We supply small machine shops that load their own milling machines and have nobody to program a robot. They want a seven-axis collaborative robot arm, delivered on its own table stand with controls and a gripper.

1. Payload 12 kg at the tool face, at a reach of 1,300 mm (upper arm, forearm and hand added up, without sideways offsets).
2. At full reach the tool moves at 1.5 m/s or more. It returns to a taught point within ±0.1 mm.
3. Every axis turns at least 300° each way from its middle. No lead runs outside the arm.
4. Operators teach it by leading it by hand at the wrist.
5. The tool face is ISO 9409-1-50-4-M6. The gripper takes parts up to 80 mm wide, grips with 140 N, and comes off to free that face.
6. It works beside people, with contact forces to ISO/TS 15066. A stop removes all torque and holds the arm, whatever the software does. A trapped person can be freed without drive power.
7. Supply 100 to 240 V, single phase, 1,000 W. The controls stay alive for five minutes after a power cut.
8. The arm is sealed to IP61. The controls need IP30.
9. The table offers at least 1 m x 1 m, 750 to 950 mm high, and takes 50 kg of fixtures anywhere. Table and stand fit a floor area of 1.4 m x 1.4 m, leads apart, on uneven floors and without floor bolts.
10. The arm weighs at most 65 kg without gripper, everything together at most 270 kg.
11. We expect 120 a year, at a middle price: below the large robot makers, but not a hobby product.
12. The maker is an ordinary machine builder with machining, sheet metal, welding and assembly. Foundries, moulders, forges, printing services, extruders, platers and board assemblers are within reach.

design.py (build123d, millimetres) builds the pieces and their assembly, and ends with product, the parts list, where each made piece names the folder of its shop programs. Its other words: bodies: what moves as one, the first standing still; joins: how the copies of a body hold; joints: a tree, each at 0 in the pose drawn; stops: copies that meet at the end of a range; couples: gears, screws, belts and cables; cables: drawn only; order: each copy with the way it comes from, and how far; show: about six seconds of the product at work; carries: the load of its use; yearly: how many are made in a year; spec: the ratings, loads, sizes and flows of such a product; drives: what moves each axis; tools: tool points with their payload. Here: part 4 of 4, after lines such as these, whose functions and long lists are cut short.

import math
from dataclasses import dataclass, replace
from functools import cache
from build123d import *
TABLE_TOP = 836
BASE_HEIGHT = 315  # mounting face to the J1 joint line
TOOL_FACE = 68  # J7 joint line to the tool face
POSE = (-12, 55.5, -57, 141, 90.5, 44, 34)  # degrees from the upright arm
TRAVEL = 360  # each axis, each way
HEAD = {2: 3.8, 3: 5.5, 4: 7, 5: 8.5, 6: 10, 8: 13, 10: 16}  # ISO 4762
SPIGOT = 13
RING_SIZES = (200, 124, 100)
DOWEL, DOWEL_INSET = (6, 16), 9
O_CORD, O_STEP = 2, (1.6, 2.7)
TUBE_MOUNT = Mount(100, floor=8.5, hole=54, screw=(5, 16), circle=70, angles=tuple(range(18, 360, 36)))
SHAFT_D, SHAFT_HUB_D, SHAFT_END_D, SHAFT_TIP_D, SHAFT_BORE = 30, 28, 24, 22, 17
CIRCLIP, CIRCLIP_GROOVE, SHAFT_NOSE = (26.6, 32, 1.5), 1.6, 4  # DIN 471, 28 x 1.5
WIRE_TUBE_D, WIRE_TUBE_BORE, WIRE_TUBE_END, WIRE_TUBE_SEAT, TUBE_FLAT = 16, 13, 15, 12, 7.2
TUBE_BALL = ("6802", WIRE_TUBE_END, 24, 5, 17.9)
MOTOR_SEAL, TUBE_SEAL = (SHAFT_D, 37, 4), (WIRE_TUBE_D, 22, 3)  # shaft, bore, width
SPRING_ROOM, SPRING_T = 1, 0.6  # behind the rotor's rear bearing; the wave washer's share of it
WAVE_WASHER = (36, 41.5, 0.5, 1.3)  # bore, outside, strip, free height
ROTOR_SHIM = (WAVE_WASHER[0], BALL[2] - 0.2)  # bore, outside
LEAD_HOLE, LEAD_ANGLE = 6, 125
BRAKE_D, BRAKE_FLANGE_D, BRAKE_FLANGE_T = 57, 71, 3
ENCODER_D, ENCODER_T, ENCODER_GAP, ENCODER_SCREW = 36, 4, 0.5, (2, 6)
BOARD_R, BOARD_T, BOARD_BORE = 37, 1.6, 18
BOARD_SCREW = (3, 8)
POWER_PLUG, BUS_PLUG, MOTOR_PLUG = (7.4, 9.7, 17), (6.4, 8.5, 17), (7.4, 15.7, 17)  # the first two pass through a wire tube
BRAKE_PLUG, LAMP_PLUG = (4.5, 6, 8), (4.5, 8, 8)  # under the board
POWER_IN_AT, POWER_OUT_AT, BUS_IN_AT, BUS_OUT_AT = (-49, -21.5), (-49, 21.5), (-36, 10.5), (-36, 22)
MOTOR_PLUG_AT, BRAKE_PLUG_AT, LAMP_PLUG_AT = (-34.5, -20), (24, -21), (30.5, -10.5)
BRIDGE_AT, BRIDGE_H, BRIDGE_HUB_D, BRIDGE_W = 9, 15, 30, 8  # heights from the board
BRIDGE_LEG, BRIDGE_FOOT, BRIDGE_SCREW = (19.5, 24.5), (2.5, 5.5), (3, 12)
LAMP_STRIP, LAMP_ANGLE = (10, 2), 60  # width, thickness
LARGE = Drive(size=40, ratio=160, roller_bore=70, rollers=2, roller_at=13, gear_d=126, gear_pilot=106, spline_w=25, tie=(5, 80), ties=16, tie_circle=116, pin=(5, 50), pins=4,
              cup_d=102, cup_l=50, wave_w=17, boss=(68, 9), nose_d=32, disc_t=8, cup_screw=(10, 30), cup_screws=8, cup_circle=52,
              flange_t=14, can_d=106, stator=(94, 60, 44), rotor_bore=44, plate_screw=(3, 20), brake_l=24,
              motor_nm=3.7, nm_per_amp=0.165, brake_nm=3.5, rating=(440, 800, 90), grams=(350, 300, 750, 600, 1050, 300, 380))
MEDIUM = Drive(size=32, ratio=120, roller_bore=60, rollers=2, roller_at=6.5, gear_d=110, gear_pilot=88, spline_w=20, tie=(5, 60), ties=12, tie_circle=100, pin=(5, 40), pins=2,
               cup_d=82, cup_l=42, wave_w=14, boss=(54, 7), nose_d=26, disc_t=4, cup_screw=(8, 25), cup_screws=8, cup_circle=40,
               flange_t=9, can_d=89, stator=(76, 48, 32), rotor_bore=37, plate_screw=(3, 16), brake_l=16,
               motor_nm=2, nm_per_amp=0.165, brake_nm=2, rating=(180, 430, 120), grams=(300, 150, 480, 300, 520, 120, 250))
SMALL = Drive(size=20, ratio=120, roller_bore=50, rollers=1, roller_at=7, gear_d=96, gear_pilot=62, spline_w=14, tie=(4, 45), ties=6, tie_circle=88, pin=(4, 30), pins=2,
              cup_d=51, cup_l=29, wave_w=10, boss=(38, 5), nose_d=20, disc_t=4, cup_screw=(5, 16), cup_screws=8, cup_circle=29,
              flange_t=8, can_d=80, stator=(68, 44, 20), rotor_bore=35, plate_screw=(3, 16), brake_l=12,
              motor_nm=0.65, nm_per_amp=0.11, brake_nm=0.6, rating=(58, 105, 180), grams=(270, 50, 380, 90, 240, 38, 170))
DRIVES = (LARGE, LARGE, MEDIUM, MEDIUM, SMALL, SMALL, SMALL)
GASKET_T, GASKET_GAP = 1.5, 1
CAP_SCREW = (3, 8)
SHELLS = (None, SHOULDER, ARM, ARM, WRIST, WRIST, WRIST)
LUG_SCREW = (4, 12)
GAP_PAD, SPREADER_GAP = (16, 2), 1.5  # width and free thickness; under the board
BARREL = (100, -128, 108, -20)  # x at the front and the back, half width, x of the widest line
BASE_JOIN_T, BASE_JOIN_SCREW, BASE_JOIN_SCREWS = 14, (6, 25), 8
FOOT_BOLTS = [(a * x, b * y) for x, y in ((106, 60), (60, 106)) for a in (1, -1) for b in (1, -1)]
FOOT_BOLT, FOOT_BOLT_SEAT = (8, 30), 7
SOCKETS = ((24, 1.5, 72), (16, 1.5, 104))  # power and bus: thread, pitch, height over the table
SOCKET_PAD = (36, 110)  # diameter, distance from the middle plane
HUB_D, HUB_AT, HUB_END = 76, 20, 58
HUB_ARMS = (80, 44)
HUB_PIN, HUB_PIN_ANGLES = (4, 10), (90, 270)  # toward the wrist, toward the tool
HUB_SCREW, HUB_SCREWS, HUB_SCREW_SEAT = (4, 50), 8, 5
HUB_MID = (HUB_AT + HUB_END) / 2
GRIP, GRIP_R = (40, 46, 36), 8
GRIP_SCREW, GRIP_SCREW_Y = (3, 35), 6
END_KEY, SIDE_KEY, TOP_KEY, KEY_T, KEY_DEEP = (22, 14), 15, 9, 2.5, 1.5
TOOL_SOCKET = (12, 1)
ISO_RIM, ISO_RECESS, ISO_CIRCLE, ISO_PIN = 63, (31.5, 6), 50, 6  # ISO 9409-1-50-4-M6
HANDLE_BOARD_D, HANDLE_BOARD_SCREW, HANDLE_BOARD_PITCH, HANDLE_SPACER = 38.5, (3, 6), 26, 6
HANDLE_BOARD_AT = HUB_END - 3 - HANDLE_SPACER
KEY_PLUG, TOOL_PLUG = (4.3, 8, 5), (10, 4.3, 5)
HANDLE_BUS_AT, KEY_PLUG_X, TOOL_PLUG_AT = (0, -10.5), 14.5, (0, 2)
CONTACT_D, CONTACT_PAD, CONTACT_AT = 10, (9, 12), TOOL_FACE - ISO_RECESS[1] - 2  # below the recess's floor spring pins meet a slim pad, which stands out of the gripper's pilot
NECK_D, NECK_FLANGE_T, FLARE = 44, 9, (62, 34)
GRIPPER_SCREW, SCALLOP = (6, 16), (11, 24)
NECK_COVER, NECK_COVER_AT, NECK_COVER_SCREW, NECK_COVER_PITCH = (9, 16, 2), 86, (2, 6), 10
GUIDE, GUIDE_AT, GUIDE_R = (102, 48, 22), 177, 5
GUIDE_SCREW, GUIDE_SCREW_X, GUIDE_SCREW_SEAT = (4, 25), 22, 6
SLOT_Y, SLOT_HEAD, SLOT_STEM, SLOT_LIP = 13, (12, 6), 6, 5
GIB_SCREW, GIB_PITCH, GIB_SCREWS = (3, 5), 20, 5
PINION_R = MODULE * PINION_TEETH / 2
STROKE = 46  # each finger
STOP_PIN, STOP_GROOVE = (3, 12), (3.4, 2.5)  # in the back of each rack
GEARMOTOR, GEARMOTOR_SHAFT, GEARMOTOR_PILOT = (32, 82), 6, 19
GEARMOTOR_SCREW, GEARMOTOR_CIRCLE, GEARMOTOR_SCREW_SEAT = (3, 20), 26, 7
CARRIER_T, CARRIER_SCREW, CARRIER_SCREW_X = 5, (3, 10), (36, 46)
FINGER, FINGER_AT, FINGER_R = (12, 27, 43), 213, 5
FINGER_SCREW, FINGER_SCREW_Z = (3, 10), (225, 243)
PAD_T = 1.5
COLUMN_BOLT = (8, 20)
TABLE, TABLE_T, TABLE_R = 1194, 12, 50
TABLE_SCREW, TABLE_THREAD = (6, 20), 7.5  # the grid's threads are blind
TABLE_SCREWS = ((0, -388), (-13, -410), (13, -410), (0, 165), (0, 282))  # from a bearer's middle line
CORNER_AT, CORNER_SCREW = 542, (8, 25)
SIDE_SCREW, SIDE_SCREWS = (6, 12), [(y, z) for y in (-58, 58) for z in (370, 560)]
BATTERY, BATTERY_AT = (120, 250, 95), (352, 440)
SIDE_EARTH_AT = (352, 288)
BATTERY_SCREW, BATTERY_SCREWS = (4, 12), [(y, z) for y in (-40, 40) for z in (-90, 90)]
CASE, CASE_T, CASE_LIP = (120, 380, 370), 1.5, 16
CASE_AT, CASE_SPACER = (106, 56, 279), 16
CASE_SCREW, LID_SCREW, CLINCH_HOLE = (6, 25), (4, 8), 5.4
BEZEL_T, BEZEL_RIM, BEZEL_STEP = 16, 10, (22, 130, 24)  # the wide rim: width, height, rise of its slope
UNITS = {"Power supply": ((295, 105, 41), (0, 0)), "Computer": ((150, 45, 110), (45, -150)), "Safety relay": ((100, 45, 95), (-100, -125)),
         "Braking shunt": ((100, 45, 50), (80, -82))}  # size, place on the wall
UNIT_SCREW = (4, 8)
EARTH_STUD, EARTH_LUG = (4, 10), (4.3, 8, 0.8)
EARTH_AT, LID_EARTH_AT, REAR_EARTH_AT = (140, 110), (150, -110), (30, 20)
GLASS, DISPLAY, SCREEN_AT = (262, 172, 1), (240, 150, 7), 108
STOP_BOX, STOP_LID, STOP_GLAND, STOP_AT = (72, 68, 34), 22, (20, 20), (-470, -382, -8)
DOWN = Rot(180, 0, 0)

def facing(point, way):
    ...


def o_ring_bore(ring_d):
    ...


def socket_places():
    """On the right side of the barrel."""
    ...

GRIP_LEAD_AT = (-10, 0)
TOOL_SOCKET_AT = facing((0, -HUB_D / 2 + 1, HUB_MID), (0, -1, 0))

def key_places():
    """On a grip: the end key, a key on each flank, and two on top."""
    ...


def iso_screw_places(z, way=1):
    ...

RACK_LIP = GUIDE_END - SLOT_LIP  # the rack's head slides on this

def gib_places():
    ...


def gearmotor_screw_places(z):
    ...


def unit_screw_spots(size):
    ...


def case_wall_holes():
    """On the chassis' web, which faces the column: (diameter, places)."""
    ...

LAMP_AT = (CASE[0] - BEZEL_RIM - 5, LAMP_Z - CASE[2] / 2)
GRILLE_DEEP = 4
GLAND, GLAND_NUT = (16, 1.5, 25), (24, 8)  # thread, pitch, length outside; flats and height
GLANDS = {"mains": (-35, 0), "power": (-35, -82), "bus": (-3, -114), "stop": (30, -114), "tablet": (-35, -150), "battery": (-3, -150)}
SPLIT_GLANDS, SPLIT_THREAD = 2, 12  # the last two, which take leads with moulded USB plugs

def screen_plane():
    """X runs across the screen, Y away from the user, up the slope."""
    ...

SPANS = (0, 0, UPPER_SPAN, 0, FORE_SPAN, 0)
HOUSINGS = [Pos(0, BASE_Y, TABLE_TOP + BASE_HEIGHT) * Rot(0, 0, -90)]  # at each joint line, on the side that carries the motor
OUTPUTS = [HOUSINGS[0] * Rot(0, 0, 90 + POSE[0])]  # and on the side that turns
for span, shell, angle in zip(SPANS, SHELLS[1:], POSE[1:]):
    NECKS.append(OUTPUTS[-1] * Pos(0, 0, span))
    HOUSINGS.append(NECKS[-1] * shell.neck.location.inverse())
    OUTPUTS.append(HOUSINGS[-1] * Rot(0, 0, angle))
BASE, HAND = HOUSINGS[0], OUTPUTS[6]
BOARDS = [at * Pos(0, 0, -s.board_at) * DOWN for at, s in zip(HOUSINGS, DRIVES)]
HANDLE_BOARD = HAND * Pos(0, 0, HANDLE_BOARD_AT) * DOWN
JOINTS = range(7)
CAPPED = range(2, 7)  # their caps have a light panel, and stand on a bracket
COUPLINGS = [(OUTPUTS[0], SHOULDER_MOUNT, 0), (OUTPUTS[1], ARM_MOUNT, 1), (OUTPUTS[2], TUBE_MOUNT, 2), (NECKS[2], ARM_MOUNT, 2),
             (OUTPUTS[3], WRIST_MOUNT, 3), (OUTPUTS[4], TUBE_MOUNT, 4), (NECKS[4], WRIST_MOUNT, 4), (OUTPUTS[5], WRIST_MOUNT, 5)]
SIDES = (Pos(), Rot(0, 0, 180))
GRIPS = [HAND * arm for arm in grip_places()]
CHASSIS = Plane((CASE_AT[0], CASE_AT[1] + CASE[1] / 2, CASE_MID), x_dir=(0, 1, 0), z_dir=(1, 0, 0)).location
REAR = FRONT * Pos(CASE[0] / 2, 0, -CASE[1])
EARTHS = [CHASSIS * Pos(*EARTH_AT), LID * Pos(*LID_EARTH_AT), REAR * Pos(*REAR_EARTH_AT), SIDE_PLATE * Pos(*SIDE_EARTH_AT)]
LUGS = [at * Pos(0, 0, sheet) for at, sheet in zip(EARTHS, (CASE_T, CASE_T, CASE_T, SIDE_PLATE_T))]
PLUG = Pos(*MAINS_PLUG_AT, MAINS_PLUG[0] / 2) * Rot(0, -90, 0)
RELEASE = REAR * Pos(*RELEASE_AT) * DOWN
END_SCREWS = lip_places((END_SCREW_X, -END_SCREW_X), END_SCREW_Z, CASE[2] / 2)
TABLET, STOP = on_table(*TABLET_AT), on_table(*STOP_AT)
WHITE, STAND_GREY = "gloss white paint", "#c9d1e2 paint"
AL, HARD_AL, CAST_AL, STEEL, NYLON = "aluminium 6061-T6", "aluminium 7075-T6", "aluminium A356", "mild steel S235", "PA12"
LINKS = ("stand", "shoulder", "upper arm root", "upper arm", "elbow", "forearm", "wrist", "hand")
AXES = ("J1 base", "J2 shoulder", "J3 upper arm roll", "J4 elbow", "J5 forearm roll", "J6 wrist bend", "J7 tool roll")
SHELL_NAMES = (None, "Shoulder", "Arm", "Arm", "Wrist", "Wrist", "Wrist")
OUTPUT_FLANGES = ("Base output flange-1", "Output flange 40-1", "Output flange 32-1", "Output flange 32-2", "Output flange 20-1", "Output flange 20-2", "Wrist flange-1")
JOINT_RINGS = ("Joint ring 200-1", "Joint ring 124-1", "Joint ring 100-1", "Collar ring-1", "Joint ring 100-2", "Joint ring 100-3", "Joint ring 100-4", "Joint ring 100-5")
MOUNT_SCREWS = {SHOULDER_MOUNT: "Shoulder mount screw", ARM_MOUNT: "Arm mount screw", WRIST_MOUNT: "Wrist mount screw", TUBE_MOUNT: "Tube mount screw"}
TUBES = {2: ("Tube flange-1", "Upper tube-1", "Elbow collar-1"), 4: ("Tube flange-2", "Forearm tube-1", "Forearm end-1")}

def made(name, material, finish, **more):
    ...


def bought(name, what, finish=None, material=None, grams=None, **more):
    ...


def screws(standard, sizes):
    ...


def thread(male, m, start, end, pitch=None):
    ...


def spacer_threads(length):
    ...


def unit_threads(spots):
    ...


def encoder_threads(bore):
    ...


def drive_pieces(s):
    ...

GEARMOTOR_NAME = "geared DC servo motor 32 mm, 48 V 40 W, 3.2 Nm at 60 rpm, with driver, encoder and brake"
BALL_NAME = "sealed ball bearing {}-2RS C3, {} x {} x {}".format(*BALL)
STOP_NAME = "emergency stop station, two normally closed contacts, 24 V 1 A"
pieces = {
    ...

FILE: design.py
    **bought("Brake release button", f"shrouded hold-to-run push button M{GLAND[0]}, 48 V 3 A", "blue plastic", "PA6", 12, threads=[thread(True, GLAND[0], (0, 0, 0), (0, 0, -12), GLAND[1])]),
    **bought("Mains plug", "moulded mains plug with earth pin, 15 A", "black plastic", "PVC", 35),
    **bought("Power supply", "enclosed power supply 100-240 V to 48 V 1000 W, 1500 W for 5 s, with fuse, switch and fan", "aluminium", AL, 1900, threads=unit_threads(unit_screw_spots(UNITS["Power supply"][0]))),
    **bought("Computer", "fanless industrial computer 48 V 30 W, with CAN and Ethernet", "black paint", AL, 800, threads=unit_threads(unit_screw_spots(UNITS["Computer"][0]))),
    **bought("Safety relay", "two-channel safety relay with off-delay, two contactors 48 V 32 A, precharge contact with 10 ohm resistor, two contacts 48 V 6 A and fused terminals",
             "yellow plastic", "PA6", 450, threads=unit_threads(unit_screw_spots(UNITS["Safety relay"][0]))),
    **bought("Braking shunt", "braking shunt regulator 52 V with resistor, 100 W, 2 kW for 1 s, with thermal cut-out", "aluminium", AL, 400, threads=unit_threads(unit_screw_spots(UNITS["Braking shunt"][0]))),
    **bought("Case spacer", f"round spacer 16 x {CASE_SPACER} for M6", "aluminium", AL), **bought("Clinch nut", "CLINCH M4"), **bought("Bezel screw", "TAPPING 2.9x9.5"),
    **made("Tablet case", "PC-ABS", "#808488 plastic"), **bought("Touch screen", "12 inch USB touch display 5 V 8 W", "black glass", "glass", 520),
    **bought("Stop box", STOP_NAME, "black plastic", "PC", 110), **bought("Stop box lid", STOP_NAME, "#f2c800 plastic", "PC", 50), **bought("Stop button", STOP_NAME, "#d8303a plastic", "PC", 45),
    **bought("Earth stud", "STUD M{}x{}".format(*EARTH_STUD)), **bought("Earth lug", "toothed ring terminal for M4", "brass", "brass C260"), **bought("Earth nut", "ISO4032 M4"),
    **bought("Vice jaw", "vice jaw 152 x 50 x 18", "blackened steel", "steel C45", prop=True),
    **bought("Relay box", "machine interface box", "black paint", AL, 900, prop=True),  # an accessory that lies on the table unplugged

    **made("Lower base", CAST_AL, WHITE), **made("Upper base", CAST_AL, WHITE),
    **bought("Power socket", "panel socket M24 with keyed plug, 48 V 32 A", "black plastic", "PA6", 45, threads=[thread(True, SOCKETS[0][0], (0, 0, 0), (0, 0, -10), SOCKETS[0][1])]),
    **bought("Bus socket", "panel socket M16 with keyed plug, 6 pins, 48 V 5 A and CAN bus", "black plastic", "PA6", 25, threads=[thread(True, SOCKETS[1][0], (0, 0, 0), (0, 0, -10), SOCKETS[1][1])]),
    **{k: v for name in ("Shoulder", "Arm", "Wrist") for k, v in {
        **made(f"{name} housing", CAST_AL, WHITE), **made(f"{name} cap", "PC-ABS", "gloss white plastic"),
        **bought(f"{name} gasket", f"self-adhesive closed-cell foam tape {GASKET_T} mm", "grey foam", "foam", 1)}.items()},
    **bought("Shoulder cap washer", "NYLON M4"), **bought("Cap washer", "NYLON M3"),
    **{k: v for name in ("Arm", "Wrist") for k, v in {
        **made(f"{name} light panel", NYLON, "white plastic"), **made(f"{name} cap bracket", STEEL, "zinc steel"),
        **bought(f"{name} status lamp", "self-adhesive addressable RGB LED strip 3.3 V 0.5 W, with lead", "white plastic", "silicone", 2)}.items()},
    **made("Upper tube", AL, WHITE), **made("Forearm tube", AL, WHITE), **made("Tube flange", AL, "aluminium"), **made("Elbow collar", AL, WHITE), **made("Forearm end", AL, WHITE),
    **{k: v for d in RING_SIZES for k, v in {
        **made(f"Joint ring {d}", "stainless steel 304", "stainless steel", flexible=True), **bought(f"O-ring {d}", f"ORING {o_ring_bore(d)}x{O_CORD}", "black rubber")}.items()},
    **made("Collar ring", "stainless steel 304", WHITE, flexible=True),
    **{name: {"bought": "ISO2338 {}x{}".format(*size)} for name, size in (("Dowel", DOWEL), ("Base dowel", DOWEL), ("Hub pin", HUB_PIN), ("Stop pin", STOP_PIN))},
    **made("Base output flange", HARD_AL, "anodised aluminium"), **made("Wrist flange", HARD_AL, WHITE),
    **{k: v for s in (LARGE, MEDIUM, SMALL) for k, v in {**made(f"Output flange {s.size}", HARD_AL, "anodised aluminium"), **drive_pieces(s)}.items()},
    **bought("Rotor bearing inner", BALL_NAME, "steel", "bearing steel 100Cr6", 10), **bought("Rotor bearing outer", BALL_NAME, "steel", "bearing steel 100Cr6", 15),
    **bought("Tube bearing inner", f"BEARING {TUBE_BALL[0]}"), **bought("Tube bearing outer", f"BEARING {TUBE_BALL[0]}"),
    **bought("Wave spring", "bearing preload wave washer {} x {} x {}, 4 waves, free height {}, 105 N at {}".format(*WAVE_WASHER, SPRING_T), "steel", "spring steel", 2),
    **bought("Rotor shim", "steel shim ring {:g} x {:g}, picked from 0.2 to 0.8 mm".format(*ROTOR_SHIM), "steel", "spring steel"),
    **bought("Motor seal", "rotary shaft lip seal {} x {} x {}".format(*MOTOR_SEAL), "black rubber", "rubber FKM", 3),
    **bought("Tube seal", "rotary shaft lip seal {} x {} x {}".format(*TUBE_SEAL), "black rubber", "rubber FKM", 1),
    **bought("Circlip", f"circlip DIN 471, {SHAFT_HUB_D} x {CIRCLIP[2]}", "blackened steel", "spring steel", 3, flexible=True),
    **bought("Motor encoder ring", f"magnetic absolute encoder ring {ENCODER_D} x {SHAFT_TIP_D}, 17 bit", "dark grey plastic", "stainless steel 430", 16, threads=encoder_threads(SHAFT_TIP_D)),
    **bought("Output encoder ring", f"magnetic absolute encoder ring {ENCODER_D} x {WIRE_TUBE_END}, 20 bit", "dark grey plastic", "stainless steel 430", 20, threads=encoder_threads(WIRE_TUBE_END)),
    **bought("Motor read head", "absolute encoder read head 3.3 V", "black plastic", "PBT-GF30", 1),
    **bought("Output read head", "absolute encoder read head 3.3 V with non-volatile turn counter", "black plastic", "PBT-GF30", 1),
    **made("Drive board", "FR4", "green"), **made("Encoder bridge", AL, "aluminium"), **made("Heat spreader", AL, "aluminium"),
    **bought("Gap pad", f"self-adhesive soft insulating thermal gap pad {GAP_PAD[1]} mm, 5 W/mK, die-cut", "grey rubber", "silicone", 4),
    **bought("Power plug", "Micro-Fit+ header 2 x 2 with latching plug, 13 A a pin", "black plastic", "PA6", 2),
    **bought("Bus plug", "Nano-Fit header 2 x 3 with latching plug, 6 A a pin", "black plastic", "PA6", 2),
    **bought("Motor plug", "Micro-Fit+ header 2 x 4 with latching plug, 13 A a pin", "black plastic", "PA6", 4),
    **bought("Brake plug", "JST PH header, 2 pins, with keyed plug", "white plastic", "PA6", 1), **bought("Lamp plug", "JST PH header, 3 pins, with keyed plug", "white plastic", "PA6", 1),

    **made("Tool ring", "stainless steel 304", "stainless steel"), **made("Handle hub", AL, WHITE), **made("Grip", NYLON, "#8b8d88 paint"), **made("Tool flange", AL, "#e4e5e8 anodised aluminium"),
    **{k: v for name, size in (("End key", "22 x 14"), ("Side key", SIDE_KEY), ("Top key", TOP_KEY)) for k, v in bought(name, f"self-adhesive membrane key {size} mm", "#979a95 plastic", "PC", 1).items()},
    **bought("Tool socket", "panel socket M12, 8 pins, 24 V 1 A", "black plastic", "PA6", 10, threads=[thread(True, TOOL_SOCKET[0], (0, 0, 0), (0, 0, -10), TOOL_SOCKET[1])]),
    **made("Handle board", "FR4", "green"), **bought("Handle plug", "Nano-Fit header 2 x 3 with latching plug, 6 A a pin", "black plastic", "PA6", 2),
    **bought("Key plug", "JST SH header, 6 pins, with keyed plug", "white plastic", "PA6", 0.3), **bought("Tool plug", "JST SH header, 8 pins, with keyed plug", "white plastic", "PA6", 0.4),
    **bought("Handle spacer", f"hexagon spacer M3 x {HANDLE_SPACER}, male-female", "brass", "brass C360", threads=spacer_threads(HANDLE_SPACER)),
    **bought("Tool contacts", f"sealed spring-pin connector {CONTACT_D} mm, 4 pins, 1 mm stroke, 48 V 2 A", "black plastic", "PBT-GF30", 2),
    **bought("Contact pad", f"press-in contact pad {CONTACT_PAD[0]} mm, 4 poles, 48 V 2 A, with lead", "black plastic", "PBT-GF30", 2),
    **bought("Tool pin", f"ISO2338 {ISO_PIN}x12"), **made("Gripper neck", AL, WHITE), **made("Neck cover", NYLON, WHITE), **made("Guide body", AL, WHITE),
    **bought("Gearmotor", GEARMOTOR_NAME, "blackened steel", STEEL, 330, threads=[thread(False, 3, p.position, p.position - Vector(0, 0, 7)) for p in gearmotor_screw_places(GUIDE_AT)]),
    **bought("Gearmotor shaft", GEARMOTOR_NAME, "steel", "steel C45", 7),
    **made("Pinion", "alloy steel 42CrMo4", "blackened steel"), **made("Rack", "alloy steel 42CrMo4", "blackened steel"), **made("Finger carrier", HARD_AL, "aluminium"), **made("Finger", AL, "#77797a anodised aluminium"),
    **bought("Finger pad", f"self-adhesive silicone pad {FINGER[2]} x {FINGER[1]} x {PAD_T}", "grey rubber", "silicone", 2),

    **screws("ISO4762", {"Column bolt": COLUMN_BOLT, "Side plate screw": SIDE_SCREW, "Battery screw": BATTERY_SCREW, "Unit screw": UNIT_SCREW, "Case screw": CASE_SCREW, "Lid screw": LID_SCREW,
                         "Base bolt": FOOT_BOLT, "Barrel screw": BASE_JOIN_SCREW, "Shoulder cap screw": LUG_SCREW, "Cap screw": CAP_SCREW,
                         "Bracket screw": LUG_SCREW, "Spreader screw": LUG_SCREW, **{name: mount.screw for mount, name in MOUNT_SCREWS.items()}, "Neck cover screw": NECK_COVER_SCREW,
                         "Bridge screw": BRIDGE_SCREW, "Board screw": BOARD_SCREW, "Grip screw": GRIP_SCREW, "Handle board screw": HANDLE_BOARD_SCREW, "Hub screw": HUB_SCREW,
                         "Gripper screw": GRIPPER_SCREW, "Guide screw": GUIDE_SCREW, "Gearmotor screw": GEARMOTOR_SCREW, "Carrier screw": CARRIER_SCREW}),
    **screws("ISO10642", {"Table screw": TABLE_SCREW, "Corner screw": CORNER_SCREW, "Finger screw": FINGER_SCREW}),
    **screws("ISO4026", {"Gib screw": GIB_SCREW, "Pinion screw": (3, 4), "Encoder screw": ENCODER_SCREW}),
}


def named(piece, count, before=0):
    return [f"{piece}-{before + k + 1}" for k in range(count)]


def point(at, x=0, y=0, z=0):
    return [round(v, 3) for v in (at * Pos(x, y, z)).position]


def way(at, x=0, y=0, z=1):
    return [round(v, 6) for v in ((at * Pos(x, y, z)).position - at.position).normalized()]


def put(names, direction=None, travel=0):
    names = [names] if isinstance(names, str) else names
    return {"put": names, "from": direction, "travel": travel} if direction else {"put": names}


def put_each(names, frame, places, travel):
    """Pieces that come in along their own axes."""
    return [put(name, way(frame * place), travel) for name, place in zip(names, places)]


def laid(name, how):
    return {"put": [name], "in_place": how}


def group(name, steps):
    return {"group": name, "steps": steps}


class Joint:
    """The copies in one joint module, what joins them, and the order in which they go together."""

    def __init__(self, j):
        self.j, self.s = j, DRIVES[j]
        self.front, self.back = way(HOUSINGS[j]), way(HOUSINGS[j], z=-1)
        self.housing, self.flange = self.cover("housing") if j else "Upper base-1", OUTPUT_FLANGES[j]

    def many(self, piece, each):
        """Copies of a piece that has the drive's size in its name."""
        return named(piece.format(self.s.size), each, each * DRIVES[:self.j].count(self.s))

    def one(self, piece):
        return self.many(piece + " {}" * ("{}" not in piece), 1)[0]

    def shared(self, piece, each=1):
        return named(piece, each, each * self.j)

    def own(self, piece):
        return self.shared(piece)[0]

    def cover(self, piece):
        return f"{SHELL_NAMES[self.j]} {piece}-{SHELLS[:self.j].count(SHELLS[self.j]) + 1}"

    def on_bracket(self, piece):
        return named(piece, 2, 2 * (self.j - CAPPED[0]))

    inner_rings = property(lambda self: self.shared("Rotor bearing inner", 2))
    outer_rings = property(lambda self: self.shared("Rotor bearing outer", 2))
    under_board = property(lambda self: self.shared("Motor read head") + self.shared("Brake plug") + self.shared("Lamp plug"))
    on_board = property(lambda self: self.shared("Output read head") + self.shared("Power plug", 2) + self.shared("Bus plug", 2) + self.shared("Motor plug"))
    pins = property(lambda self: self.many("Gear pin {}", self.s.pins))

    def in_wells(self, piece):
        return self.on_bracket(f"Cap {piece}") if self.j in CAPPED else named(f"Shoulder cap {piece}", 4)

    def fixed(self):
        covers = [self.cover("cap"), self.cover("gasket"), *self.in_wells("washer"), *self.in_wells("screw")] if self.j else []
        if self.j in CAPPED:
            covers += [*map(self.cover, ("light panel", "status lamp", "cap bracket")), *self.on_bracket("Bracket screw")]
        if self.j == 1:
            covers += ["Heat spreader-1", "Gap pad-1", *named("Spreader screw", 2)]
        return [self.housing, *covers, *map(self.one, ("Lip seal", "Output bearing {} outer", "Outer shim", "Gear case", "Circular spline", "Motor carrier", "Stator", "Rear plate", "Brake")),
                *self.pins, *self.many("Tie screw {}", self.s.ties), *self.many("Board spacer {}", 4), *self.outer_rings, *self.many("Plate screw {}", 4), *self.under_board, *self.on_board,
                *map(self.own, ("Wave spring", "Rotor shim", "Motor seal", "Drive board", "Encoder bridge", "Tube bearing outer")), *self.shared("Bridge screw", 2), *self.shared("Board screw", 2)]

    def rotor(self):
        return [*map(self.one, ("Rotor shaft", "Rotor", "Wave generator", "Brake disc")), *self.inner_rings, *map(self.own, ("Tube seal", "Circlip", "Motor encoder ring")),
                self.shared("Encoder screw", 2)[0]]

    def output(self):
        return [self.flange, *map(self.one, ("Output bearing {} inner", "Inner shim", "Clamp disc", "Flexspline", "Wire tube")), *self.many("Cup screw {}", self.s.cup_screws),
                *map(self.own, ("Output encoder ring", "Tube bearing inner")), self.shared("Encoder screw", 2)[1]]

    def joins(self):
        one, own, shaft, carrier = self.one, self.own, self.one("Rotor shaft"), self.one("Motor carrier")
        pressed = [(one("Lip seal"), self.housing), (one("Output bearing {} inner"), self.flange), (one("Wire tube"), self.flange), (self.outer_rings[0], carrier), (own("Motor seal"), carrier),
                   (own("Tube bearing outer"), own("Encoder bridge")), *((name, shaft) for name in (*self.inner_rings, own("Tube seal"))), *((name, one("Gear case")) for name in self.pins)]
        glued = [(one("Stator"), carrier), (one("Rotor"), shaft)] + [(self.cover("gasket"), self.housing)] * bool(self.j)
        if self.j in CAPPED:
            glued += [(self.cover("light panel"), self.cover("cap")), (self.cover("status lamp"), carrier)]
        return [*([*pair, "press"] for pair in pressed), *([*pair, "glue"] for pair in glued),
                *([name, own("Drive board"), "solder"] for name in self.under_board + self.on_board)]

    def output_steps(self):
        """On the bench. The housing then goes on the arm, while its bay is still empty."""
        one, s, j, front, back, far = self.one, self.s, self.j, self.front, self.back, 360
        flange = [put(self.flange), *[put("Tool ring-1", back, 50)] * (j == 6), put(one("Inner shim"), back, 60)]
        return [put(self.housing), put(one("Lip seal"), front, 20), put([one("Output bearing {} inner"), one("Output bearing {} outer")], back, far),
                group(f"flange {j + 1}", flange), put(f"@flange {j + 1}", front, 70), put(one("Outer shim"), back, far),
                group(f"gear case {j + 1}", [put(one("Gear case")), put(self.pins, back, 60)]), put(f"@gear case {j + 1}", back, far),
                put(one("Clamp disc"), back, far), put(one("Flexspline"), back, far), put(self.many("Cup screw {}", s.cup_screws), back, far), put(one("Wire tube"), back, far)]

    def motor_steps(self):
        one, own, s, j, front, back = self.one, self.own, self.s, self.j, self.front, self.back
        far, (motor_screw, output_screw), sideways = s.tube_end + 20, self.shared("Encoder screw", 2), way(BOARDS[j], 1, 0, 0)
        rotor = [put(one("Rotor shaft")), put(one("Rotor"), back, 110), put([self.inner_rings[0], self.outer_rings[0]], front, 50), put([self.inner_rings[1], self.outer_rings[1]], back, 70),
                 put(own("Tube seal"), front, 10)]
        motor = [put(one("Motor carrier")), put(one("Stator"), back, 60), group(f"rotor {j + 1}", rotor), put(f"@rotor {j + 1}", back, 110), put(own("Wave spring"), back, 60),
                 put(own("Rotor shim"), back, 60), put(one("Rear plate"), back, 70), put(self.many("Plate screw {}", 4), back, 30), put(own("Motor seal"), front, 40),
                 put(one("Wave generator"), front, 30), laid(own("Circlip"), "opened")]
        board = [put(own("Drive board")), put(self.under_board, front, 20), put(self.on_board, back, 20)]
        bridge = [put(own("Encoder bridge")), put([own("Tube bearing inner"), own("Tube bearing outer")], front, 20)]
        cooling = [put("Heat spreader-1", back, 100), put(named("Spreader screw", 2), back, 100), put("Gap pad-1", back, 100)] * (j == 1)
        steps = [put(one("Circular spline"), back, far), group(f"motor {j + 1}", motor), put(f"@motor {j + 1}", back, far), put(self.many("Tie screw {}", s.ties), back, far),
                 put([one("Brake"), one("Brake disc")], back, 130), put(own("Motor encoder ring"), back, 100), put(motor_screw, sideways, 15), put(self.many("Board spacer {}", 4), back, 130), *cooling,
                 group(f"board {j + 1}", board), put(f"@board {j + 1}", back, 100), put(own("Output encoder ring"), back, 100), put(output_screw, sideways, 15), put(self.shared("Board screw", 2), back, 100),
                 group(f"bridge {j + 1}", bridge), put(f"@bridge {j + 1}", back, 100), put(self.shared("Bridge screw", 2), back, 100)]
        if j in CAPPED:
            steps += [put(self.cover("status lamp"), sideways, 30), put(self.cover("cap bracket"), back, 60), put(self.on_bracket("Bracket screw"), back, 60)]
        return steps

    def closing(self):
        cover = [put(self.cover("cap"), self.back, 120)]
        if self.j in CAPPED:
            name = f"cap {self.j + 1}"
            cover = [group(name, [put(self.cover("cap")), put(self.cover("light panel"), self.front, 20)]), put("@" + name, self.back, 180)]
        # The tape is stuck along the rim from the roll
        return [laid(self.cover("gasket"), "wound"), *cover, put(self.in_wells("washer"), self.back, 70), put(self.in_wells("screw"), self.back, 70)]


class Coupling:
    """The copies where one module meets the next."""

    def __init__(self, k):
        self.at, mount, self.j = COUPLINGS[k]
        before, count = [own for _, own, _ in COUPLINGS[:k]], len(mount.angles)
        self.into_tube = mount is TUBE_MOUNT
        self.male = OUTPUT_FLANGES[self.j] if self.at is OUTPUTS[self.j] else TUBES[self.j][2]
        self.female = TUBES[self.j][0] if self.into_tube else MODULES[self.j + 1].housing
        self.ring, self.dowels = JOINT_RINGS[k], named("Dowel", 2, 2 * k)
        self.o_ring = f"O-ring {mount.ring_d}-{[own.ring_d for own in before].count(mount.ring_d) + 1}"
        self.screws = named(MOUNT_SCREWS[mount], count, count * before.count(mount))

    def steps(self):
        out, inward, module = way(self.at), way(self.at, z=-1), MODULES[self.j + 1]
        band = put(self.ring, inward, 20)  # from the open end: it wouldn't spring back from being opened over the neck
        if self.into_tube:
            flange, tube, end = TUBES[self.j]
            limb = group(tube[:-2], [put(tube), put(flange, inward, 50), put(end, out, 50), band])
            screwing = [put(self.screws, out, SPANS[self.j] + 30)]
        else:
            limb = group(f"module {self.j + 2}", [*module.output_steps(), band])
            shell = SHELLS[self.j + 1]
            through_cap = {"put": self.screws, "path": [[shell.neck_out / 2 * v for v in out], [shell.neck_d * v for v in module.back]]}
            screwing = [put(self.screws, out, 2 * shell.neck_out) if shell.panel else through_cap, *module.motor_steps()]
        return [put(self.dowels, out, 20), put(self.o_ring, out, 20), limb, put("@" + limb["group"], out, 30), *screwing]


MODULES = [Joint(j) for j in JOINTS]
LINKED = [Coupling(k) for k in range(len(COUPLINGS))]
KEYS = named("End key", 2) + named("Side key", 4) + named("Top key", 4)
ON_HANDLE_BOARD = ["Handle plug-1", *named("Key plug", 2), "Tool plug-1"]
HAND_PARTS = ["Tool ring-1", "Handle hub-1", *named("Hub pin", 2), *named("Grip", 2), *named("Grip screw", 4), *KEYS, "Tool socket-1", "Tool flange-1", *named("Handle spacer", 2), "Handle board-1",
              *ON_HANDLE_BOARD, "Tool contacts-1", *named("Handle board screw", 2), *named("Hub screw", HUB_SCREWS), "Tool pin-1", "Gripper neck-1", "Contact pad-1", "Neck cover-1",
              *named("Neck cover screw", 2), *named("Gripper screw", 4), "Guide body-1", *named("Guide screw", 2), *named("Gib screw", 2 * GIB_SCREWS), *named("Stop pin", 2),
              "Gearmotor-1", *named("Gearmotor screw", 2)]

bodies = {"stand": ["Column-1"]}
for j in JOINTS:
    couplings = [name for c in LINKED if c.j == j for name in (c.ring, *c.dowels, c.o_ring, *c.screws)]
    bodies[LINKS[j + 1]] = MODULES[j].output() + couplings + list(TUBES.get(j, ())) + (MODULES[j + 1].fixed() if j < 6 else HAND_PARTS)
    bodies[f"rotor {j + 1}"] = MODULES[j].rotor()
bodies["pinion"] = ["Gearmotor shaft-1", "Pinion-1", "Pinion screw-1"]
for k in (1, 2):
    bodies[f"finger {k}"] = [f"Rack-{k}", f"Finger carrier-{k}", f"Finger-{k}", f"Finger pad-{k}", *named("Carrier screw", 2, 2 * k - 2), *named("Finger screw", 2, 2 * k - 2)]

# MIG fillet welds in the stand; structural epoxy in the tubes; retaining compound under stators and rotors.
# The tie screws are class 12.9, tightened to 8 N m (M4: 4 N m) over dry faces: they hold the gear's peak torque, and the gear pins stop a slip beyond it
# Every screw of arm and gripper has threadlocker, but only the gib screws are listed with it
# The flat joints of base, handle and gripper neck, and the threads that open into them, have liquid gasket, which isn't listed
joins = [[f"Cross tube-{a}", f"Leg-{b}", "weld"] for a in (1, 2) for b in (1, 2)] + [[f"Foot bush-{k + 1}", f"Leg-{k // 2 + 1}", "weld"] for k in range(4)]
joins += [[name, "Column-1", "weld"] for name in ("Foot plate-1", "Top plate-1", "Beam-1", "Beam-2")] + [[f"Bearer-{k}", f"Beam-{k}", "weld"] for k in (1, 2)]
joins += [["Bubble level-1", "Leg-1", "glue"], ["Edge trim-1", "Table-1", "glue"], ["Grille-1", "Front bezel-1", "glue"], ["Power lamp-1", "Front bezel-1", "glue"], ["Touch screen-1", "Tablet case-1", "glue"]]
joins += [[*pair, "press"] for pair in zip(named("Earth stud", 4), ("Chassis-1", "Case lid-1", "Rear panel-1", "Side plate-1"))]
joins += [[name, "Chassis-1", "press"] for name in named("Clinch nut", 4)]
joins += [[name, "Table-1", "rests"] for name in ("Tablet case-1", "Stop box-1", "Relay box-1", *named("Vice jaw", 3))]
joins += [join for module in MODULES for join in module.joins()]
joins += [join for c in LINKED for join in (*([name, c.male, "press"] for name in c.dowels), [c.ring, c.female, "clamp"])]
joins += [[name, seat, "press"] for seat, names in (("Table-1", named("Base dowel", 2)), ("Lower base-1", named("Base dowel", 2, 2)), ("Handle hub-1", named("Hub pin", 2)), ("Guide body-1", named("Stop pin", 2)))
          for name in names]
joins += [[name, "Handle board-1", "solder"] for name in (*ON_HANDLE_BOARD, "Tool contacts-1")]
joins += [[end, tube, "glue"] for flange, tube, collar in TUBES.values() for end in (flange, collar)]
joins += [["Tool ring-1", "Wrist flange-1", "glue"], ["Tool pin-1", "Gripper neck-1", "press"], ["Contact pad-1", "Gripper neck-1", "glue"], ["Pinion-1", "Gearmotor shaft-1", "glue"], ["Gap pad-1", "Heat spreader-1", "glue"]]
joins += [[f"Finger pad-{k}", f"Finger-{k}", "glue"] for k in (1, 2)] + [[name, "Guide body-1", "glue"] for name in named("Gib screw", 2 * GIB_SCREWS)]  # threadlocker keeps the gibs' setting
joins += [[name, f"Grip-{k + 1}", "glue"] for k in (0, 1) for name in (*named("End key", 1, k), *named("Side key", 2, 2 * k), *named("Top key", 2, 2 * k))]

CLOSE = math.degrees(STROKE / PINION_R)  # the pinion's turn from open to shut
# The axes have no stops; the controller keeps the links off each other and off the stand
joints = [{"name": AXES[j], "type": "hinge", "on": LINKS[j], "moves": LINKS[j + 1], "at": point(HOUSINGS[j], z=-(DRIVES[j].roller_at + DRIVES[j].roller_end) / 2), "axis": way(HOUSINGS[j]),
           "range": [-TRAVEL - POSE[j], TRAVEL - POSE[j]]} for j in JOINTS]
joints += [{"name": f"motor {j + 1}", "type": "hinge", "on": LINKS[j], "moves": f"rotor {j + 1}", "at": point(HOUSINGS[j], z=-DRIVES[j].stator_at), "axis": way(HOUSINGS[j])} for j in JOINTS]
joints += [{"name": "grip", "type": "hinge", "on": "hand", "moves": "pinion", "at": point(HAND, z=GUIDE_AT), "axis": way(HAND), "range": [0, CLOSE]}]
joints += [{"name": f"finger {k + 1}", "type": "slide", "on": "hand", "moves": f"finger {k + 1}", "at": point(HAND * side, 20, SLOT_Y, RACK_LIP), "axis": way(HAND * side, -1, 0, 0),
            "range": [0, STROKE]} for k, side in enumerate(SIDES)]
stops = [{"joint": f"finger {k}", "at": 0, "between": [f"Rack-{k}", f"Stop pin-{k}"]} for k in (1, 2)]

couples = [{"follows": f"motor {m.j + 1}", "drive": AXES[m.j], "ratio": -m.s.ratio, "between": [m.one("Wave generator"), m.one("Flexspline")], "unit": True} for m in MODULES]
couples += [{"follows": f"finger {k}", "drive": "grip", "ratio": math.radians(PINION_R), "between": [f"Rack-{k}", "Pinion-1"]} for k in (1, 2)]
# Rated torque is the motor's through a gear of 75% efficiency, peak is the gear's limit. A brake holds twice what the loaded arm puts back through its gear
drives = [{"joint": AXES[m.j], "by": [m.one("Stator"), m.one("Rotor")], **dict(zip(("rated", "peak", "speed"), m.s.rating)), "brake": True} for m in MODULES]
drives += [{"joint": "grip", "by": ["Gearmotor-1", "Gearmotor shaft-1"], "rated": 3.2, "peak": 3.2, "speed": 330, "brake": True}]


def earthing(k):
    return [put(f"Earth stud-{k + 1}", way(EARTHS[k], z=-1), 20), *(put(f"Earth {piece}-{k + 1}", way(EARTHS[k]), 20) for piece in ("lug", "nut"))]


UP, UNDER, LEFT, RIGHT, AHEAD, BEHIND = [0, 0, 1], [0, 0, -1], [-1, 0, 0], [1, 0, 0], [0, -1, 0], [0, 1, 0]
TOOL_OUT, TOOL_IN = way(HAND), way(HAND, z=-1)
order = [
    put(named("Cross tube", 2)), put("Leg-1", RIGHT, 50), put("Leg-2", LEFT, 50), put(named("Foot bush", 4), UP, 120),
    group("column", [put("Column-1"), put("Foot plate-1", UNDER, 30), put("Beam-1", RIGHT, 50), put("Beam-2", LEFT, 50), put("Top plate-1", UP, 30), put("Bearer-1", RIGHT, 50), put("Bearer-2", LEFT, 50)]),
    put("@column", UP, 50), put(named("Levelling foot", 4), UNDER, 90), put("Bubble level-1", UP, 20),
    *({"put": [name], "path": [[0, 0, 30], [0, math.copysign(500, y), 0]]} for name, (_, y) in zip(named("Column bolt", 8), FOOT_BOLTS)),
    group("battery", [put("Side plate-1"), *earthing(3), put("Backup battery-1", RIGHT, 30), put(named("Battery screw", 4), LEFT, 30)]),
    put("@battery", LEFT, 150), put(named("Side plate screw", 4), LEFT, 30),
    group("controller", [
        put("Chassis-1"), put(named("Clinch nut", 2), UNDER, 10), put(named("Clinch nut", 2, 2), UP, 10), *earthing(0),
        put([f"{name}-1" for name in UNITS], RIGHT, 130), put(named("Unit screw", 4 * len(UNITS)), LEFT, 20),
        group("rear panel", [put("Rear panel-1"), *earthing(2), put([*named("Cable gland", len(GLANDS) - SPLIT_GLANDS), *named("Split gland", SPLIT_GLANDS), "Brake release button-1"], BEHIND, 30),
                             put(named("Gland nut", len(GLANDS) + 1), AHEAD, 30)]),
        put("Front bezel-1", AHEAD, 30), put("@rear panel", BEHIND, 30), *put_each(named("Bezel screw", 8), CHASSIS, END_SCREWS, 20), put(["Grille-1", "Power lamp-1"], AHEAD, 20)]),
    put(named("Case spacer", 4), RIGHT, 30), put("@controller", RIGHT, 30), put(named("Case screw", 4), RIGHT, 140),
    group("lid", [put("Case lid-1"), *earthing(1)]), put("@lid", RIGHT, 30),
    put(named("Lid screw", 2), UP, 20), put(named("Lid screw", 2, 2), UNDER, 20),
    put("Table-1", UP, 50), put(named("Table screw", 2 * len(TABLE_SCREWS)), UP, 30), put(named("Corner block", 4), UNDER, 30), put(named("Corner screw", 4), UP, 40),
    put("Edge trim-1", UP, 50),  # stuck round the edge from the roll
    group("base", [*MODULES[0].output_steps(), *MODULES[0].motor_steps(), group("foot", [put("Lower base-1"), put(named("Base dowel", 2, 2), UP, 20)]), put("@foot", UNDER, 110),
                   put(named("Barrel screw", BASE_JOIN_SCREWS), UNDER, 200), put(["Power socket-1", "Bus socket-1"], RIGHT, 20)]),
    put(named("Base dowel", 2), UP, 20), put("@base", UP, 50), put(named("Base bolt", 8), UP, 40),
    *(step for c in LINKED for step in c.steps()),
    *(step for module in MODULES[1:] for step in module.closing()),
    group("handle", [
        put("Handle hub-1"), put("Hub pin-1", TOOL_IN, 15), put("Hub pin-2", TOOL_OUT, 15), put("Tool socket-1", way(HAND * TOOL_SOCKET_AT), 20),
        *(step for k, grip in enumerate(GRIPS) for step in (
            put(f"Grip-{k + 1}", way(grip), 20), put(named("Grip screw", 2, 2 * k), way(grip), 60), put(f"End key-{k + 1}", way(grip), 10),
            *put_each(named("Side key", 2, 2 * k) + named("Top key", 2, 2 * k), grip, key_places()[1] + key_places()[2], 10)))]),
    put("@handle", TOOL_OUT, 30),
    group("tool flange", [
        put("Tool flange-1"), put(named("Handle spacer", 2), TOOL_IN, 20),
        group("handle board", [put("Handle board-1"), put(ON_HANDLE_BOARD, TOOL_IN, 20), put("Tool contacts-1", TOOL_OUT, 20)]), put("@handle board", TOOL_IN, 30), put(named("Handle board screw", 2), TOOL_IN, 30)]),
    put("@tool flange", TOOL_OUT, 40), put(named("Hub screw", HUB_SCREWS), TOOL_OUT, 70),
    group("gripper", [
        put("Guide body-1"), *put_each(named("Gib screw", 2 * GIB_SCREWS), HAND, gib_places(), 10),
        *(put(f"Rack-{k + 1}", way(HAND * side, 1, 0, 0), 70) for k, side in enumerate(SIDES)), put(named("Stop pin", 2), TOOL_IN, 20),
        group("gripper motor", [put(["Gearmotor-1", "Gearmotor shaft-1"]), put("Pinion-1", TOOL_OUT, 20), put("Pinion screw-1", way(HAND, 1, 0, 0), 15)]),
        put("@gripper motor", TOOL_IN, 30), put(named("Gearmotor screw", 2), TOOL_OUT, 40), put("Gripper neck-1", TOOL_IN, 100), put(named("Guide screw", 2), TOOL_OUT, 40),
        put("Contact pad-1", TOOL_IN, 15), put("Tool pin-1", TOOL_IN, 15), put("Neck cover-1", way(HAND, 0, -1, 0), 15), put(named("Neck cover screw", 2), way(HAND, 0, -1, 0), 15),
        put(named("Finger carrier", 2), TOOL_OUT, 20), put(named("Carrier screw", 4), TOOL_OUT, 20),
        put(named("Finger", 2), TOOL_OUT, 50),
        *(step for k, side in enumerate(SIDES) for step in (put(named("Finger screw", 2, 2 * k), way(HAND * side, 1, 0, 0), 15), put(f"Finger pad-{k + 1}", way(HAND * side, -1, 0, 0), 10)))]),
    put("@gripper", TOOL_OUT, 20),
    *({"put": [name], "path": [[17 * v for v in TOOL_OUT], [40 * v for v in way(HAND * at, 1, 0, 0)]]} for name, at in zip(named("Gripper screw", 4), iso_screw_places(0))),
    group("tablet", [put("Tablet case-1"), put("Touch screen-1", way(TABLET * screen_plane().location), 30)]), put("@tablet", UP, 50),
    put(["Stop box-1", "Stop box lid-1", "Stop button-1"], UP, 50), put([*named("Vice jaw", 3), "Relay box-1", "Mains plug-1"], UP, 50),
]

# Rails
#   100-240 V, 10 A: mains cord to the backup battery, and from it to the power supply; both are fused and switched.
#     Earth: from the supply's terminal to the chassis' stud, and from there to lid, rear panel and stand; from the backup battery to the side plate's stud.
#   48 V motor rail, 21 A, 31 A for 5 s: power supply to the safety relay's two contactors, past the braking shunt to the power socket, then from power plug
#     to power plug through every joint, on two pins and two AWG 16 PTFE cores a pole (26 A). The shunt is on the arm's side of the contactors, and holds the
#     rail under 52 V also when they are open. The rail carries the motors' power, not the sum of their phase currents; the computer plans moves within it.
#     At a reset the first contactor closes, the precharge contact fills the boards' capacitors through 10 ohm, and 0.2 s later the second contactor closes. A stop opens all three.
#   48 V enable rail, 3 A: power supply through the relay's two safety contacts to the bus socket, then from bus plug to bus plug.
#     It feeds all brakes, the gripper, and each board's 12 V converter for the gate drivers: without it no motor has torque and every brake is shut, whatever the software does.
#   48 V logic rail, 2 A: power supply by the relay's fused terminal to the bus socket; it stays on at a stop. Each board makes 3.3 V from it for controller,
#     read heads and lamp, and the handle board also 24 V, 1 A for the tool socket.
#   48 V, 1 A: power supply to the computer. 5 V, 2 A: computer to the touch screen.
#   Each lead between two boards is finished before it is fitted: its plugs pass through the wire tube, one after the other.
# Loads and inputs
#   Each motor: the three-phase bridge of its drive board, by two pins and two AWG 18 cores a phase to the motor plug, which also takes the winding's thermistor.
#     Rated and peak: J1 and J2 22 and 40 A, J3 and J4 12 and 29 A, J5 to J7 6 and 11 A. At full speed each makes 41.5 V.
#   Each brake: the enable rail and the board's low-side switch, by the brake lead to the brake plug; a 24 V zener makes it shut quickly.
#   Encoders: both read heads are absolute and soldered to the board. The output's head stores its turn at power-off, and the brake keeps the axis there.
#   Status lamps: the board's 3.3 V and one data line, by the lamp lead to the lamp plug.
#   All boards hang on one CAN pair, by the bus socket and the relay's terminals; computer and handle board terminate it.
#   Keys and tool socket: the handle board, each by its lead and plug. Gearmotor: enable rail and CAN, by the tool contacts, the contact pad and a pair of cores for each.
#   Stop button: two closed contacts, by the stop lead to the safety relay. The computer is told at once and ramps the axes down; 0.3 s later the relay
#     opens motor rail and enable rail (stop category 1). The power lamp hangs on the relay's monitor output.
#   Brake release button: while it is held it feeds the enable rail, but not the motor rail, also from the backup battery. The axis that is picked
#     on the handle then opens its brake with its windings shorted, so that it can be pushed slowly off a trapped person.
BEND = 3.1  # diameters
POWER, BUS = (4.5, "red rubber", -2.1, POWER_IN_AT, POWER_OUT_AT), (3.5, "blue rubber", 2.1, BUS_IN_AT, BUS_OUT_AT)  # diameter, finish, place beside the axis, plugs
MOTOR_LEAD, BRAKE_LEAD, LAMP_LEAD, KEY_LEAD, TOOL_LEAD, GRIPPER_LEAD = 4, 2, 1.5, 1, 2.4, 2
EARTH_LEAD = (2.5, "#9ac020 rubber")
LANE_X, LANE_Y = -59, 7.5
PLUG_TOP, LUG_HIGH = BOARD_T + BUS_PLUG[2], CASE_T + 1.5
X, Y, Z = Vector(1, 0, 0), Vector(0, 1, 0), Vector(0, 0, 1)


def via(body, at, *stops):
    """Points of a cable on a body, each (place, heading) in the frame at."""
    return [[body, point(at, *spot), way(at, *heading)] for spot, heading in stops]


def cable(d, finish, *runs):
    return {"d": d, "finish": finish, "through": [stop for run in runs for stop in run]}


def arch(start, end, r):
    """Up from start, over, and down on end."""
    start, end = Vector(start), Vector(end)
    across = Vector(end.X - start.X, end.Y - start.Y)
    level, r = across.normalized(), min(r, across.length / 2)
    centres = [start + level * r, end - level * r] if across.length > 2 * r + 4 else [start + level * r]
    heading = (centres[1] - centres[0]).normalized() if centres[1:] else level
    up = (Z - heading * heading.Z).normalized()
    return [(start, Z), *((centre + up * r, heading) for centre in centres), (end, -Z)]


def harness(j, d, finish, side, plug_in, plug_out):
    """From a board down the wire tube, where it takes the joint's twist, to the next board."""
    s, r = DRIVES[j], BEND * d
    twist = (POSE[j] + 90 * (j == 0)) % 360 - 180
    in_tube = [via(LINKS[j], HOUSINGS[j] * Rot(0, 0, twist * k / 3), ((0, -side, (k - 3) * s.board_at / 3), Z)) for k in (1, 2)]
    start = via(LINKS[j], BOARDS[j], *arch((*plug_out, PLUG_TOP), (0, side, BOARD_T + BRIDGE_H - 4), r), ((0, side, 0), -Z))
    leaving = via(LINKS[j + 1], OUTPUTS[j], ((0, side, 0), Z))
    if j == 6:
        mouth, plug = Vector(0, 2 * side, SPIGOT), (HAND.inverse() * HANDLE_BOARD * Pos(*HANDLE_BUS_AT, PLUG_TOP)).position
        chord = (plug - mouth).normalized()
        return cable(d, finish, start, *in_tube, leaving, via("hand", HAND, (mouth, Z), ((mouth + plug) / 2, chord * 2 * chord.Z - Z), (plug, Z)))
    neck = SHELLS[j + 1].neck_at - DRIVES[j + 1].board_at
    return cable(d, finish, start, *in_tube, leaving,
                 via(LINKS[j + 1], BOARDS[j + 1], ((LANE_X - r, side, neck), X), ((LANE_X, side, neck + r), Z), *arch((LANE_X, LANE_Y + side, PLUG_TOP), (*plug_in, PLUG_TOP), 20)))


def motor_lead(j):
    s, r = DRIVES[j], BEND * MOTOR_LEAD
    out, z = Vector(1, 0, 0).rotate(Axis.Z, -LEAD_ANGLE), s.lead_at - s.board_at
    lane = max(s.can_d / 2 + r - 1, 54.5)
    return cable(MOTOR_LEAD, "orange rubber", via(LINKS[j], BOARDS[j], (out * s.stator[0] / 2 + Z * z, out), (out * (lane - r) + Z * z, out), (out * lane + Z * (z + r), Z),
                                                  *arch(out * lane + Z * PLUG_TOP, (*MOTOR_PLUG_AT, PLUG_TOP), 20)))


def brake_lead(j):
    """Out of the brake's side, round, and up into the plug under the board."""
    r, plug = BEND * BRAKE_LEAD, Vector(*BRAKE_PLUG_AT, -BRAKE_PLUG[2])
    out = Vector(*BRAKE_PLUG_AT).normalized()
    side, turn = out.cross(Z), plug + out * r - Z * r
    start = out * math.sqrt((BRAKE_D / 2) ** 2 - 4 * r * r) + side * 2 * r + Z * turn.Z
    return cable(BRAKE_LEAD, "black rubber", via(LINKS[j], BOARDS[j], (start, out), (turn + side * 2 * r, out), (turn + (side + out) * r, -side), (turn, -out), (plug, Z)))


def lamp_lead(j):
    s = DRIVES[j]
    lane = Vector(*LAMP_PLUG_AT).normalized() * (s.can_d / 2 + LAMP_STRIP[1] - LAMP_LEAD / 2)
    return cable(LAMP_LEAD, "white rubber", via(LINKS[j], BOARDS[j], *((lane + Z * (depth - s.board_at), Z) for depth in (s.lamp_at + LAMP_STRIP[0], s.brake_at)), ((*LAMP_PLUG_AT, -LAMP_PLUG[2]), Z)))

def base_lead(k, d, finish, _, plug, *__):
    """From a socket in the base to the first board."""
    end = Vector(*plug, PLUG_TOP)
    start = Vector(BARREL[3], 10 - SOCKET_PAD[1], BASE_HEIGHT - SOCKETS[k][2] - LARGE.board_at)
    over = Vector(end.X - 3, end.Y - 20, PLUG_TOP + 20)
    return cable(d, finish, via("stand", BOARDS[0], (start, Y), (over, (0.2, 1, 0)), (end, -Z)))


def tool_lead():
    """From the tool socket to its plug."""
    r, plug = BEND * TOOL_LEAD, Vector(TOOL_PLUG_AT[0], -TOOL_PLUG_AT[1], HANDLE_BOARD_AT - BOARD_T - TOOL_PLUG[2])
    return cable(TOOL_LEAD, "black rubber", via("hand", HAND, ((0, 12 - HUB_D / 2, HUB_MID), Y), (plug - (Y + Z) * r, Y), (plug, Z)))


def gripper_lead(side, finish):
    """One lead of the pair from the contact pad to the gearmotor, with one turn to spare for fitting."""
    r, start, end, y = BEND * GRIPPER_LEAD, TOOL_FACE + NECK_FLANGE_T - 1, GUIDE_AT - GEARMOTOR[1], 0.6 * GRIPPER_LEAD
    turn = [((1, 0), X), ((2, 1), Y), ((1, 2), -X), ((-1, 2), -X), ((-2, 1), -Y), ((-1, 0), X)]
    spots = [((u * r, y + v * r, start + r + (end - start - 2 * r) * k / 5), heading) for k, ((u, v), heading) in enumerate(turn)]
    return cable(GRIPPER_LEAD, finish, via("hand", HAND * side, ((0, y, CONTACT_AT + CONTACT_PAD[1]), Z), ((0, y, start), Z), *spots, ((0, y, end), Z)))


def key_leads(k):
    """From a key plug through the hub's arm to each key of a grip."""
    grip, (length, width, height), x, hub = GRIPS[k], GRIP, GRIP_LEAD_AT[0], KEY_PLUG_X - HUB_ARMS[0] / 2
    ends = [[((x, 0, 22), Z), ((-6, 0, 32), Z), ((-6, 0, length - KEY_DEEP), Z)]]
    for side in (1, -1):
        ends.append([((x, side * 2, 8), (0, side, 2)), ((-6.5, side * 11.5, 19), (0.8, side, 0.3)), ((-1, side * 17.5, length / 2), (0.3, side, 0)), ((0, side * (width / 2 - KEY_DEEP), length / 2), Y * side)])
        ends.append([((x + 0.5, side * 7, length / 2 - 4.5), Z), ((x - 4, side * 7, length / 2), -X), ((KEY_DEEP - height / 2, side * 7, length / 2), -X)])
    return [cable(KEY_LEAD, "grey rubber", via("hand", grip, ((HANDLE_BOARD_AT - BOARD_T - KEY_PLUG[2] - HUB_MID, y, hub), -X), ((x + 4, y, hub), -X), ((x, y, hub + 4), Z), ((x, y, 0), Z), *end))
            for y, end in zip((0, 2, 1, -2, -1), ends)]


def draped(d, finish, start, spots, end=None):
    """A lead outside the arm. It leaves start and reaches end along their Z, and runs freely through the spots."""
    spots = [start.position, *map(Vector, spots), *([end.position] if end else [])]
    headings = [way(start), *((c - b).normalized() + (b - a).normalized() for a, b, c in zip(spots, spots[1:], spots[2:])), way(end, z=-1) if end else spots[-1] - spots[-2]]
    return cable(d, finish, via("stand", Pos(), *zip(spots, headings)))


def into_case(lead, name, unit_name):
    """Leads a cable on through its gland to the back of a unit."""
    (length, _, _), (x, _) = UNITS[unit_name]
    lead["through"] += via("stand", gland(name), ((0, 0, -GLAND[2] - CASE[1] / 2 + x + length / 2), -Z))
    return lead


def gland(name):
    return REAR * Pos(*GLANDS[name], -GLAND[2]) * DOWN


def behind(name, *steps):
    """Spots behind a gland."""
    return [gland(name).position + Vector(step) for step in steps]


def on_battery(x, z):
    return facing((x, BATTERY_AT[0] + BATTERY[0] / 2, z), BEHIND)


def arm_lead(k, d, name, unit_name):
    """From a plug on the base over the table's back edge to the controller."""
    plug, x, edge = BASE * socket_places()[k] * Pos(0, 0, SOCKETS[k][0] + 12), 200 + 15 * k, TABLE / 2
    spots = [(x, 250, plug.position.Z - 14), (x, 420, TABLE_TOP + 9), (x, edge - 60, TABLE_TOP + 8), (x, edge + 4, TABLE_TOP + 6), (x, edge + 45, TABLE_TOP - 50), (x, edge + 50, 560), *behind(name, (12, 130, 20), (0, 50, 0))]
    return into_case(draped(d, "black rubber", plug, spots, gland(name)), name, unit_name)


def in_case(d, finish, *stops):
    return cable(d, finish, via("stand", CHASSIS, *stops))


def earth_lead(heading, *stops):
    """From the chassis' stud."""
    return in_case(*EARTH_LEAD, (Vector(*EARTH_AT, LUG_HIGH) + heading * EARTH_LUG[1] / 2, heading), *stops)


cables = [harness(j, *POWER) for j in JOINTS[:-1]] + [harness(j, *BUS) for j in JOINTS] + [lead(j) for j in JOINTS for lead in (motor_lead, brake_lead)] + [lamp_lead(j) for j in CAPPED]
cables += [base_lead(0, *POWER), base_lead(1, *BUS), *key_leads(0), *key_leads(1), tool_lead(), *map(gripper_lead, SIDES, (POWER[1], BUS[1]))]
cables += [
    arm_lead(0, 8, "power", "Braking shunt"), arm_lead(1, 5, "bus", "Safety relay"),
    into_case(draped(4.5, "grey rubber", STOP * facing((-STOP_BOX[0] / 2 - STOP_GLAND[1], 0, STOP_BOX[2] / 2), LEFT), [
        (-575, -358, 847), (-613, -352, 826), (-625, -356, 740), (-630, -335, 470), (-645, -380, 330), (-660, -300, 120), (-660, -140, 6), (-760, -110, 4), (-860, 45, 4), (-955, 180, 4), (-975, 370, 4),
        (-950, 560, 4), (-930, 790, 4), (-790, 820, 4), (-730, 710, 4), (-676, 480, 4), (-780, 395, 4), (-830, 490, 4), (-760, 640, 10), (-805, 738, 4), (-870, 656, 4), (-820, 500, 10), (-720, 400, 10), (-625, 490, 8),
        (-610, 455, 150), (-586, 432, 208), (-545, 412, 214), (-505, 408, 206), (-450, 420, 120), (-100, 600, 40), (150, 640, 200), *behind("stop", (0, 70, -12))], gland("stop")), "stop", "Safety relay"),
    into_case(draped(5, "black rubber", TABLET * screen_plane().location * facing((-DISPLAY[0] / 2, DISPLAY[1] / 2 - 8, -4), (-1, 0, -0.5)), [
        (393, -506, 878), (375, -590, 858), (390, -618, 780), (402, -620, 690), (382, -620, 575), (420, -620, 450), (432, -620, 338), (420, -628, 240), (470, -630, 160), (515, -630, 265), (460, -638, 335),
        (425, -612, 240), (412, -618, 125), (355, -612, 20), (236, -596, 4), (185, -490, 4), (233, -325, 4), (256, -180, 4), (130, -117, 4), (27, -42, 5), (-55, 10, 70), (-135, 42, 200), (-150, 110, 216),
        (-160, 300, 216), (-140, 440, 190), (20, 580, 240), *behind("tablet", (-12, 70, -8))], gland("tablet")), "tablet", "Computer"),
    draped(7, "black rubber", on_battery(-65, 345), [(-65, 480, 320), (-55, 560, 120), (-20, 690, 8), (100, 738, 6)], PLUG),
    into_case(draped(7, "black rubber", on_battery(-20, 464), [(-5, 500, 464), (60, 550, 464), *behind("mains", (-8, 45, 0))], gland("mains")), "mains", "Power supply"),
    into_case(draped(4, "black rubber", on_battery(-20, 384), [(-5, 500, 374), (85, 560, 334), *behind("battery", (-8, 45, 0))], gland("battery")), "battery", "Computer"),
    in_case(6, "red rubber", ((-90, -52.5, 25), -Y), ((-90, -102.5, 25), -Y)), in_case(6, "red rubber", ((-50, -110, 38), X), ((30, -85, 38), X)),
    in_case(3, "red rubber", ((18, -52.5, 20), -Y), ((18, -127.5, 20), -Y)), in_case(3, "grey rubber", ((-50, -137, 25), X), ((-30, -137, 25), X)),
    cable(3, "grey rubber", via("stand", RELEASE, ((0, 0, -24), -Z)), via("stand", CHASSIS, ((-50, -108, 74), -X))),
    *(in_case(1.5, finish, ((-CASE[1] / 2 - BEZEL_T + GRILLE_DEEP, LAMP_AT[1] + y, LAMP_AT[0]), X), ((-CASE[1] / 2, LAMP_AT[1] + y, LAMP_AT[0]), X), ((-150, y - 120, 88), X))
      for finish, y in (("red rubber", 1), ("black rubber", -1))),
    earth_lead(-Y, ((EARTH_AT[0], 52.5, 20), -Y)),
    earth_lead(Y, ((150, 135, 40), Z), ((150, 135, 85), Z), ((LID_EARTH_AT[0], EARTH_LUG[1] / 2 - LID_EARTH_AT[1], CASE[0] - LUG_HIGH), -Y)),
    earth_lead(X, ((170, 95, 30), (0.3, -0.6, 1)), ((180, 55, 88), -Y), ((CASE[1] / 2 - LUG_HIGH, REAR_EARTH_AT[1] + EARTH_LUG[1] / 2, CASE[0] / 2 + REAR_EARTH_AT[0]), -Y)),
    earth_lead(-X, ((80, 105, 8), -X), (Vector(*max(case_wall_holes()[0][1]), LUG_HIGH) + X * HEAD[CASE_SCREW[0]] / 2, -X)),
    cable(*EARTH_LEAD, via("stand", LUGS[3], ((0, EARTH_LUG[1] / 2, 1.5), Y), ((0, BATTERY_AT[1] - BATTERY[1] / 2 - SIDE_EARTH_AT[1], 8), Y))),
]

product = {
    "name": "Seven-axis collaborative robot arm, 12 kg, on a table stand",
    "yearly": 120,
    "pieces": pieces, "bodies": bodies, "joins": joins, "joints": joints, "stops": stops, "couples": couples, "drives": drives, "cables": cables, "order": order,
    "tools": [{"on": "Tool flange-1", "at": point(HAND, z=TOOL_FACE), "payload_kg": 12}],
    "carries": [{"on": ["Tool flange-1"], "newtons": 118}],
    "show": [{"move": {AXES[0]: 12, AXES[1]: -14, AXES[3]: -12, AXES[5]: 10}, "seconds": 1},
             {"move": {"grip": 0.8 * CLOSE}, "seconds": 0.7},
             {"move": {AXES[0]: 70, AXES[1]: -25, AXES[2]: 35, AXES[3]: -60, AXES[4]: -45, AXES[5]: 50, AXES[6]: 180}, "seconds": 2},
             {"move": {"grip": 0}, "seconds": 0.7},
             {"move": {axis: 0 for axis in AXES}, "seconds": 2}],
    # It runs on 100 to 240 V, and IP61 is the arm's rating, while the controller has IP30
    "spec": {"grams": 262000, "volts": 230, "watts": 1000, "ip": 61, "mates": [["Tool flange-1", "PCD 50"]],
             "work": [{"drive": "grip", "by": "motor", "out": "finger 1", "travel": STROKE, "newtons": 140, "rated": 3200}]},
}
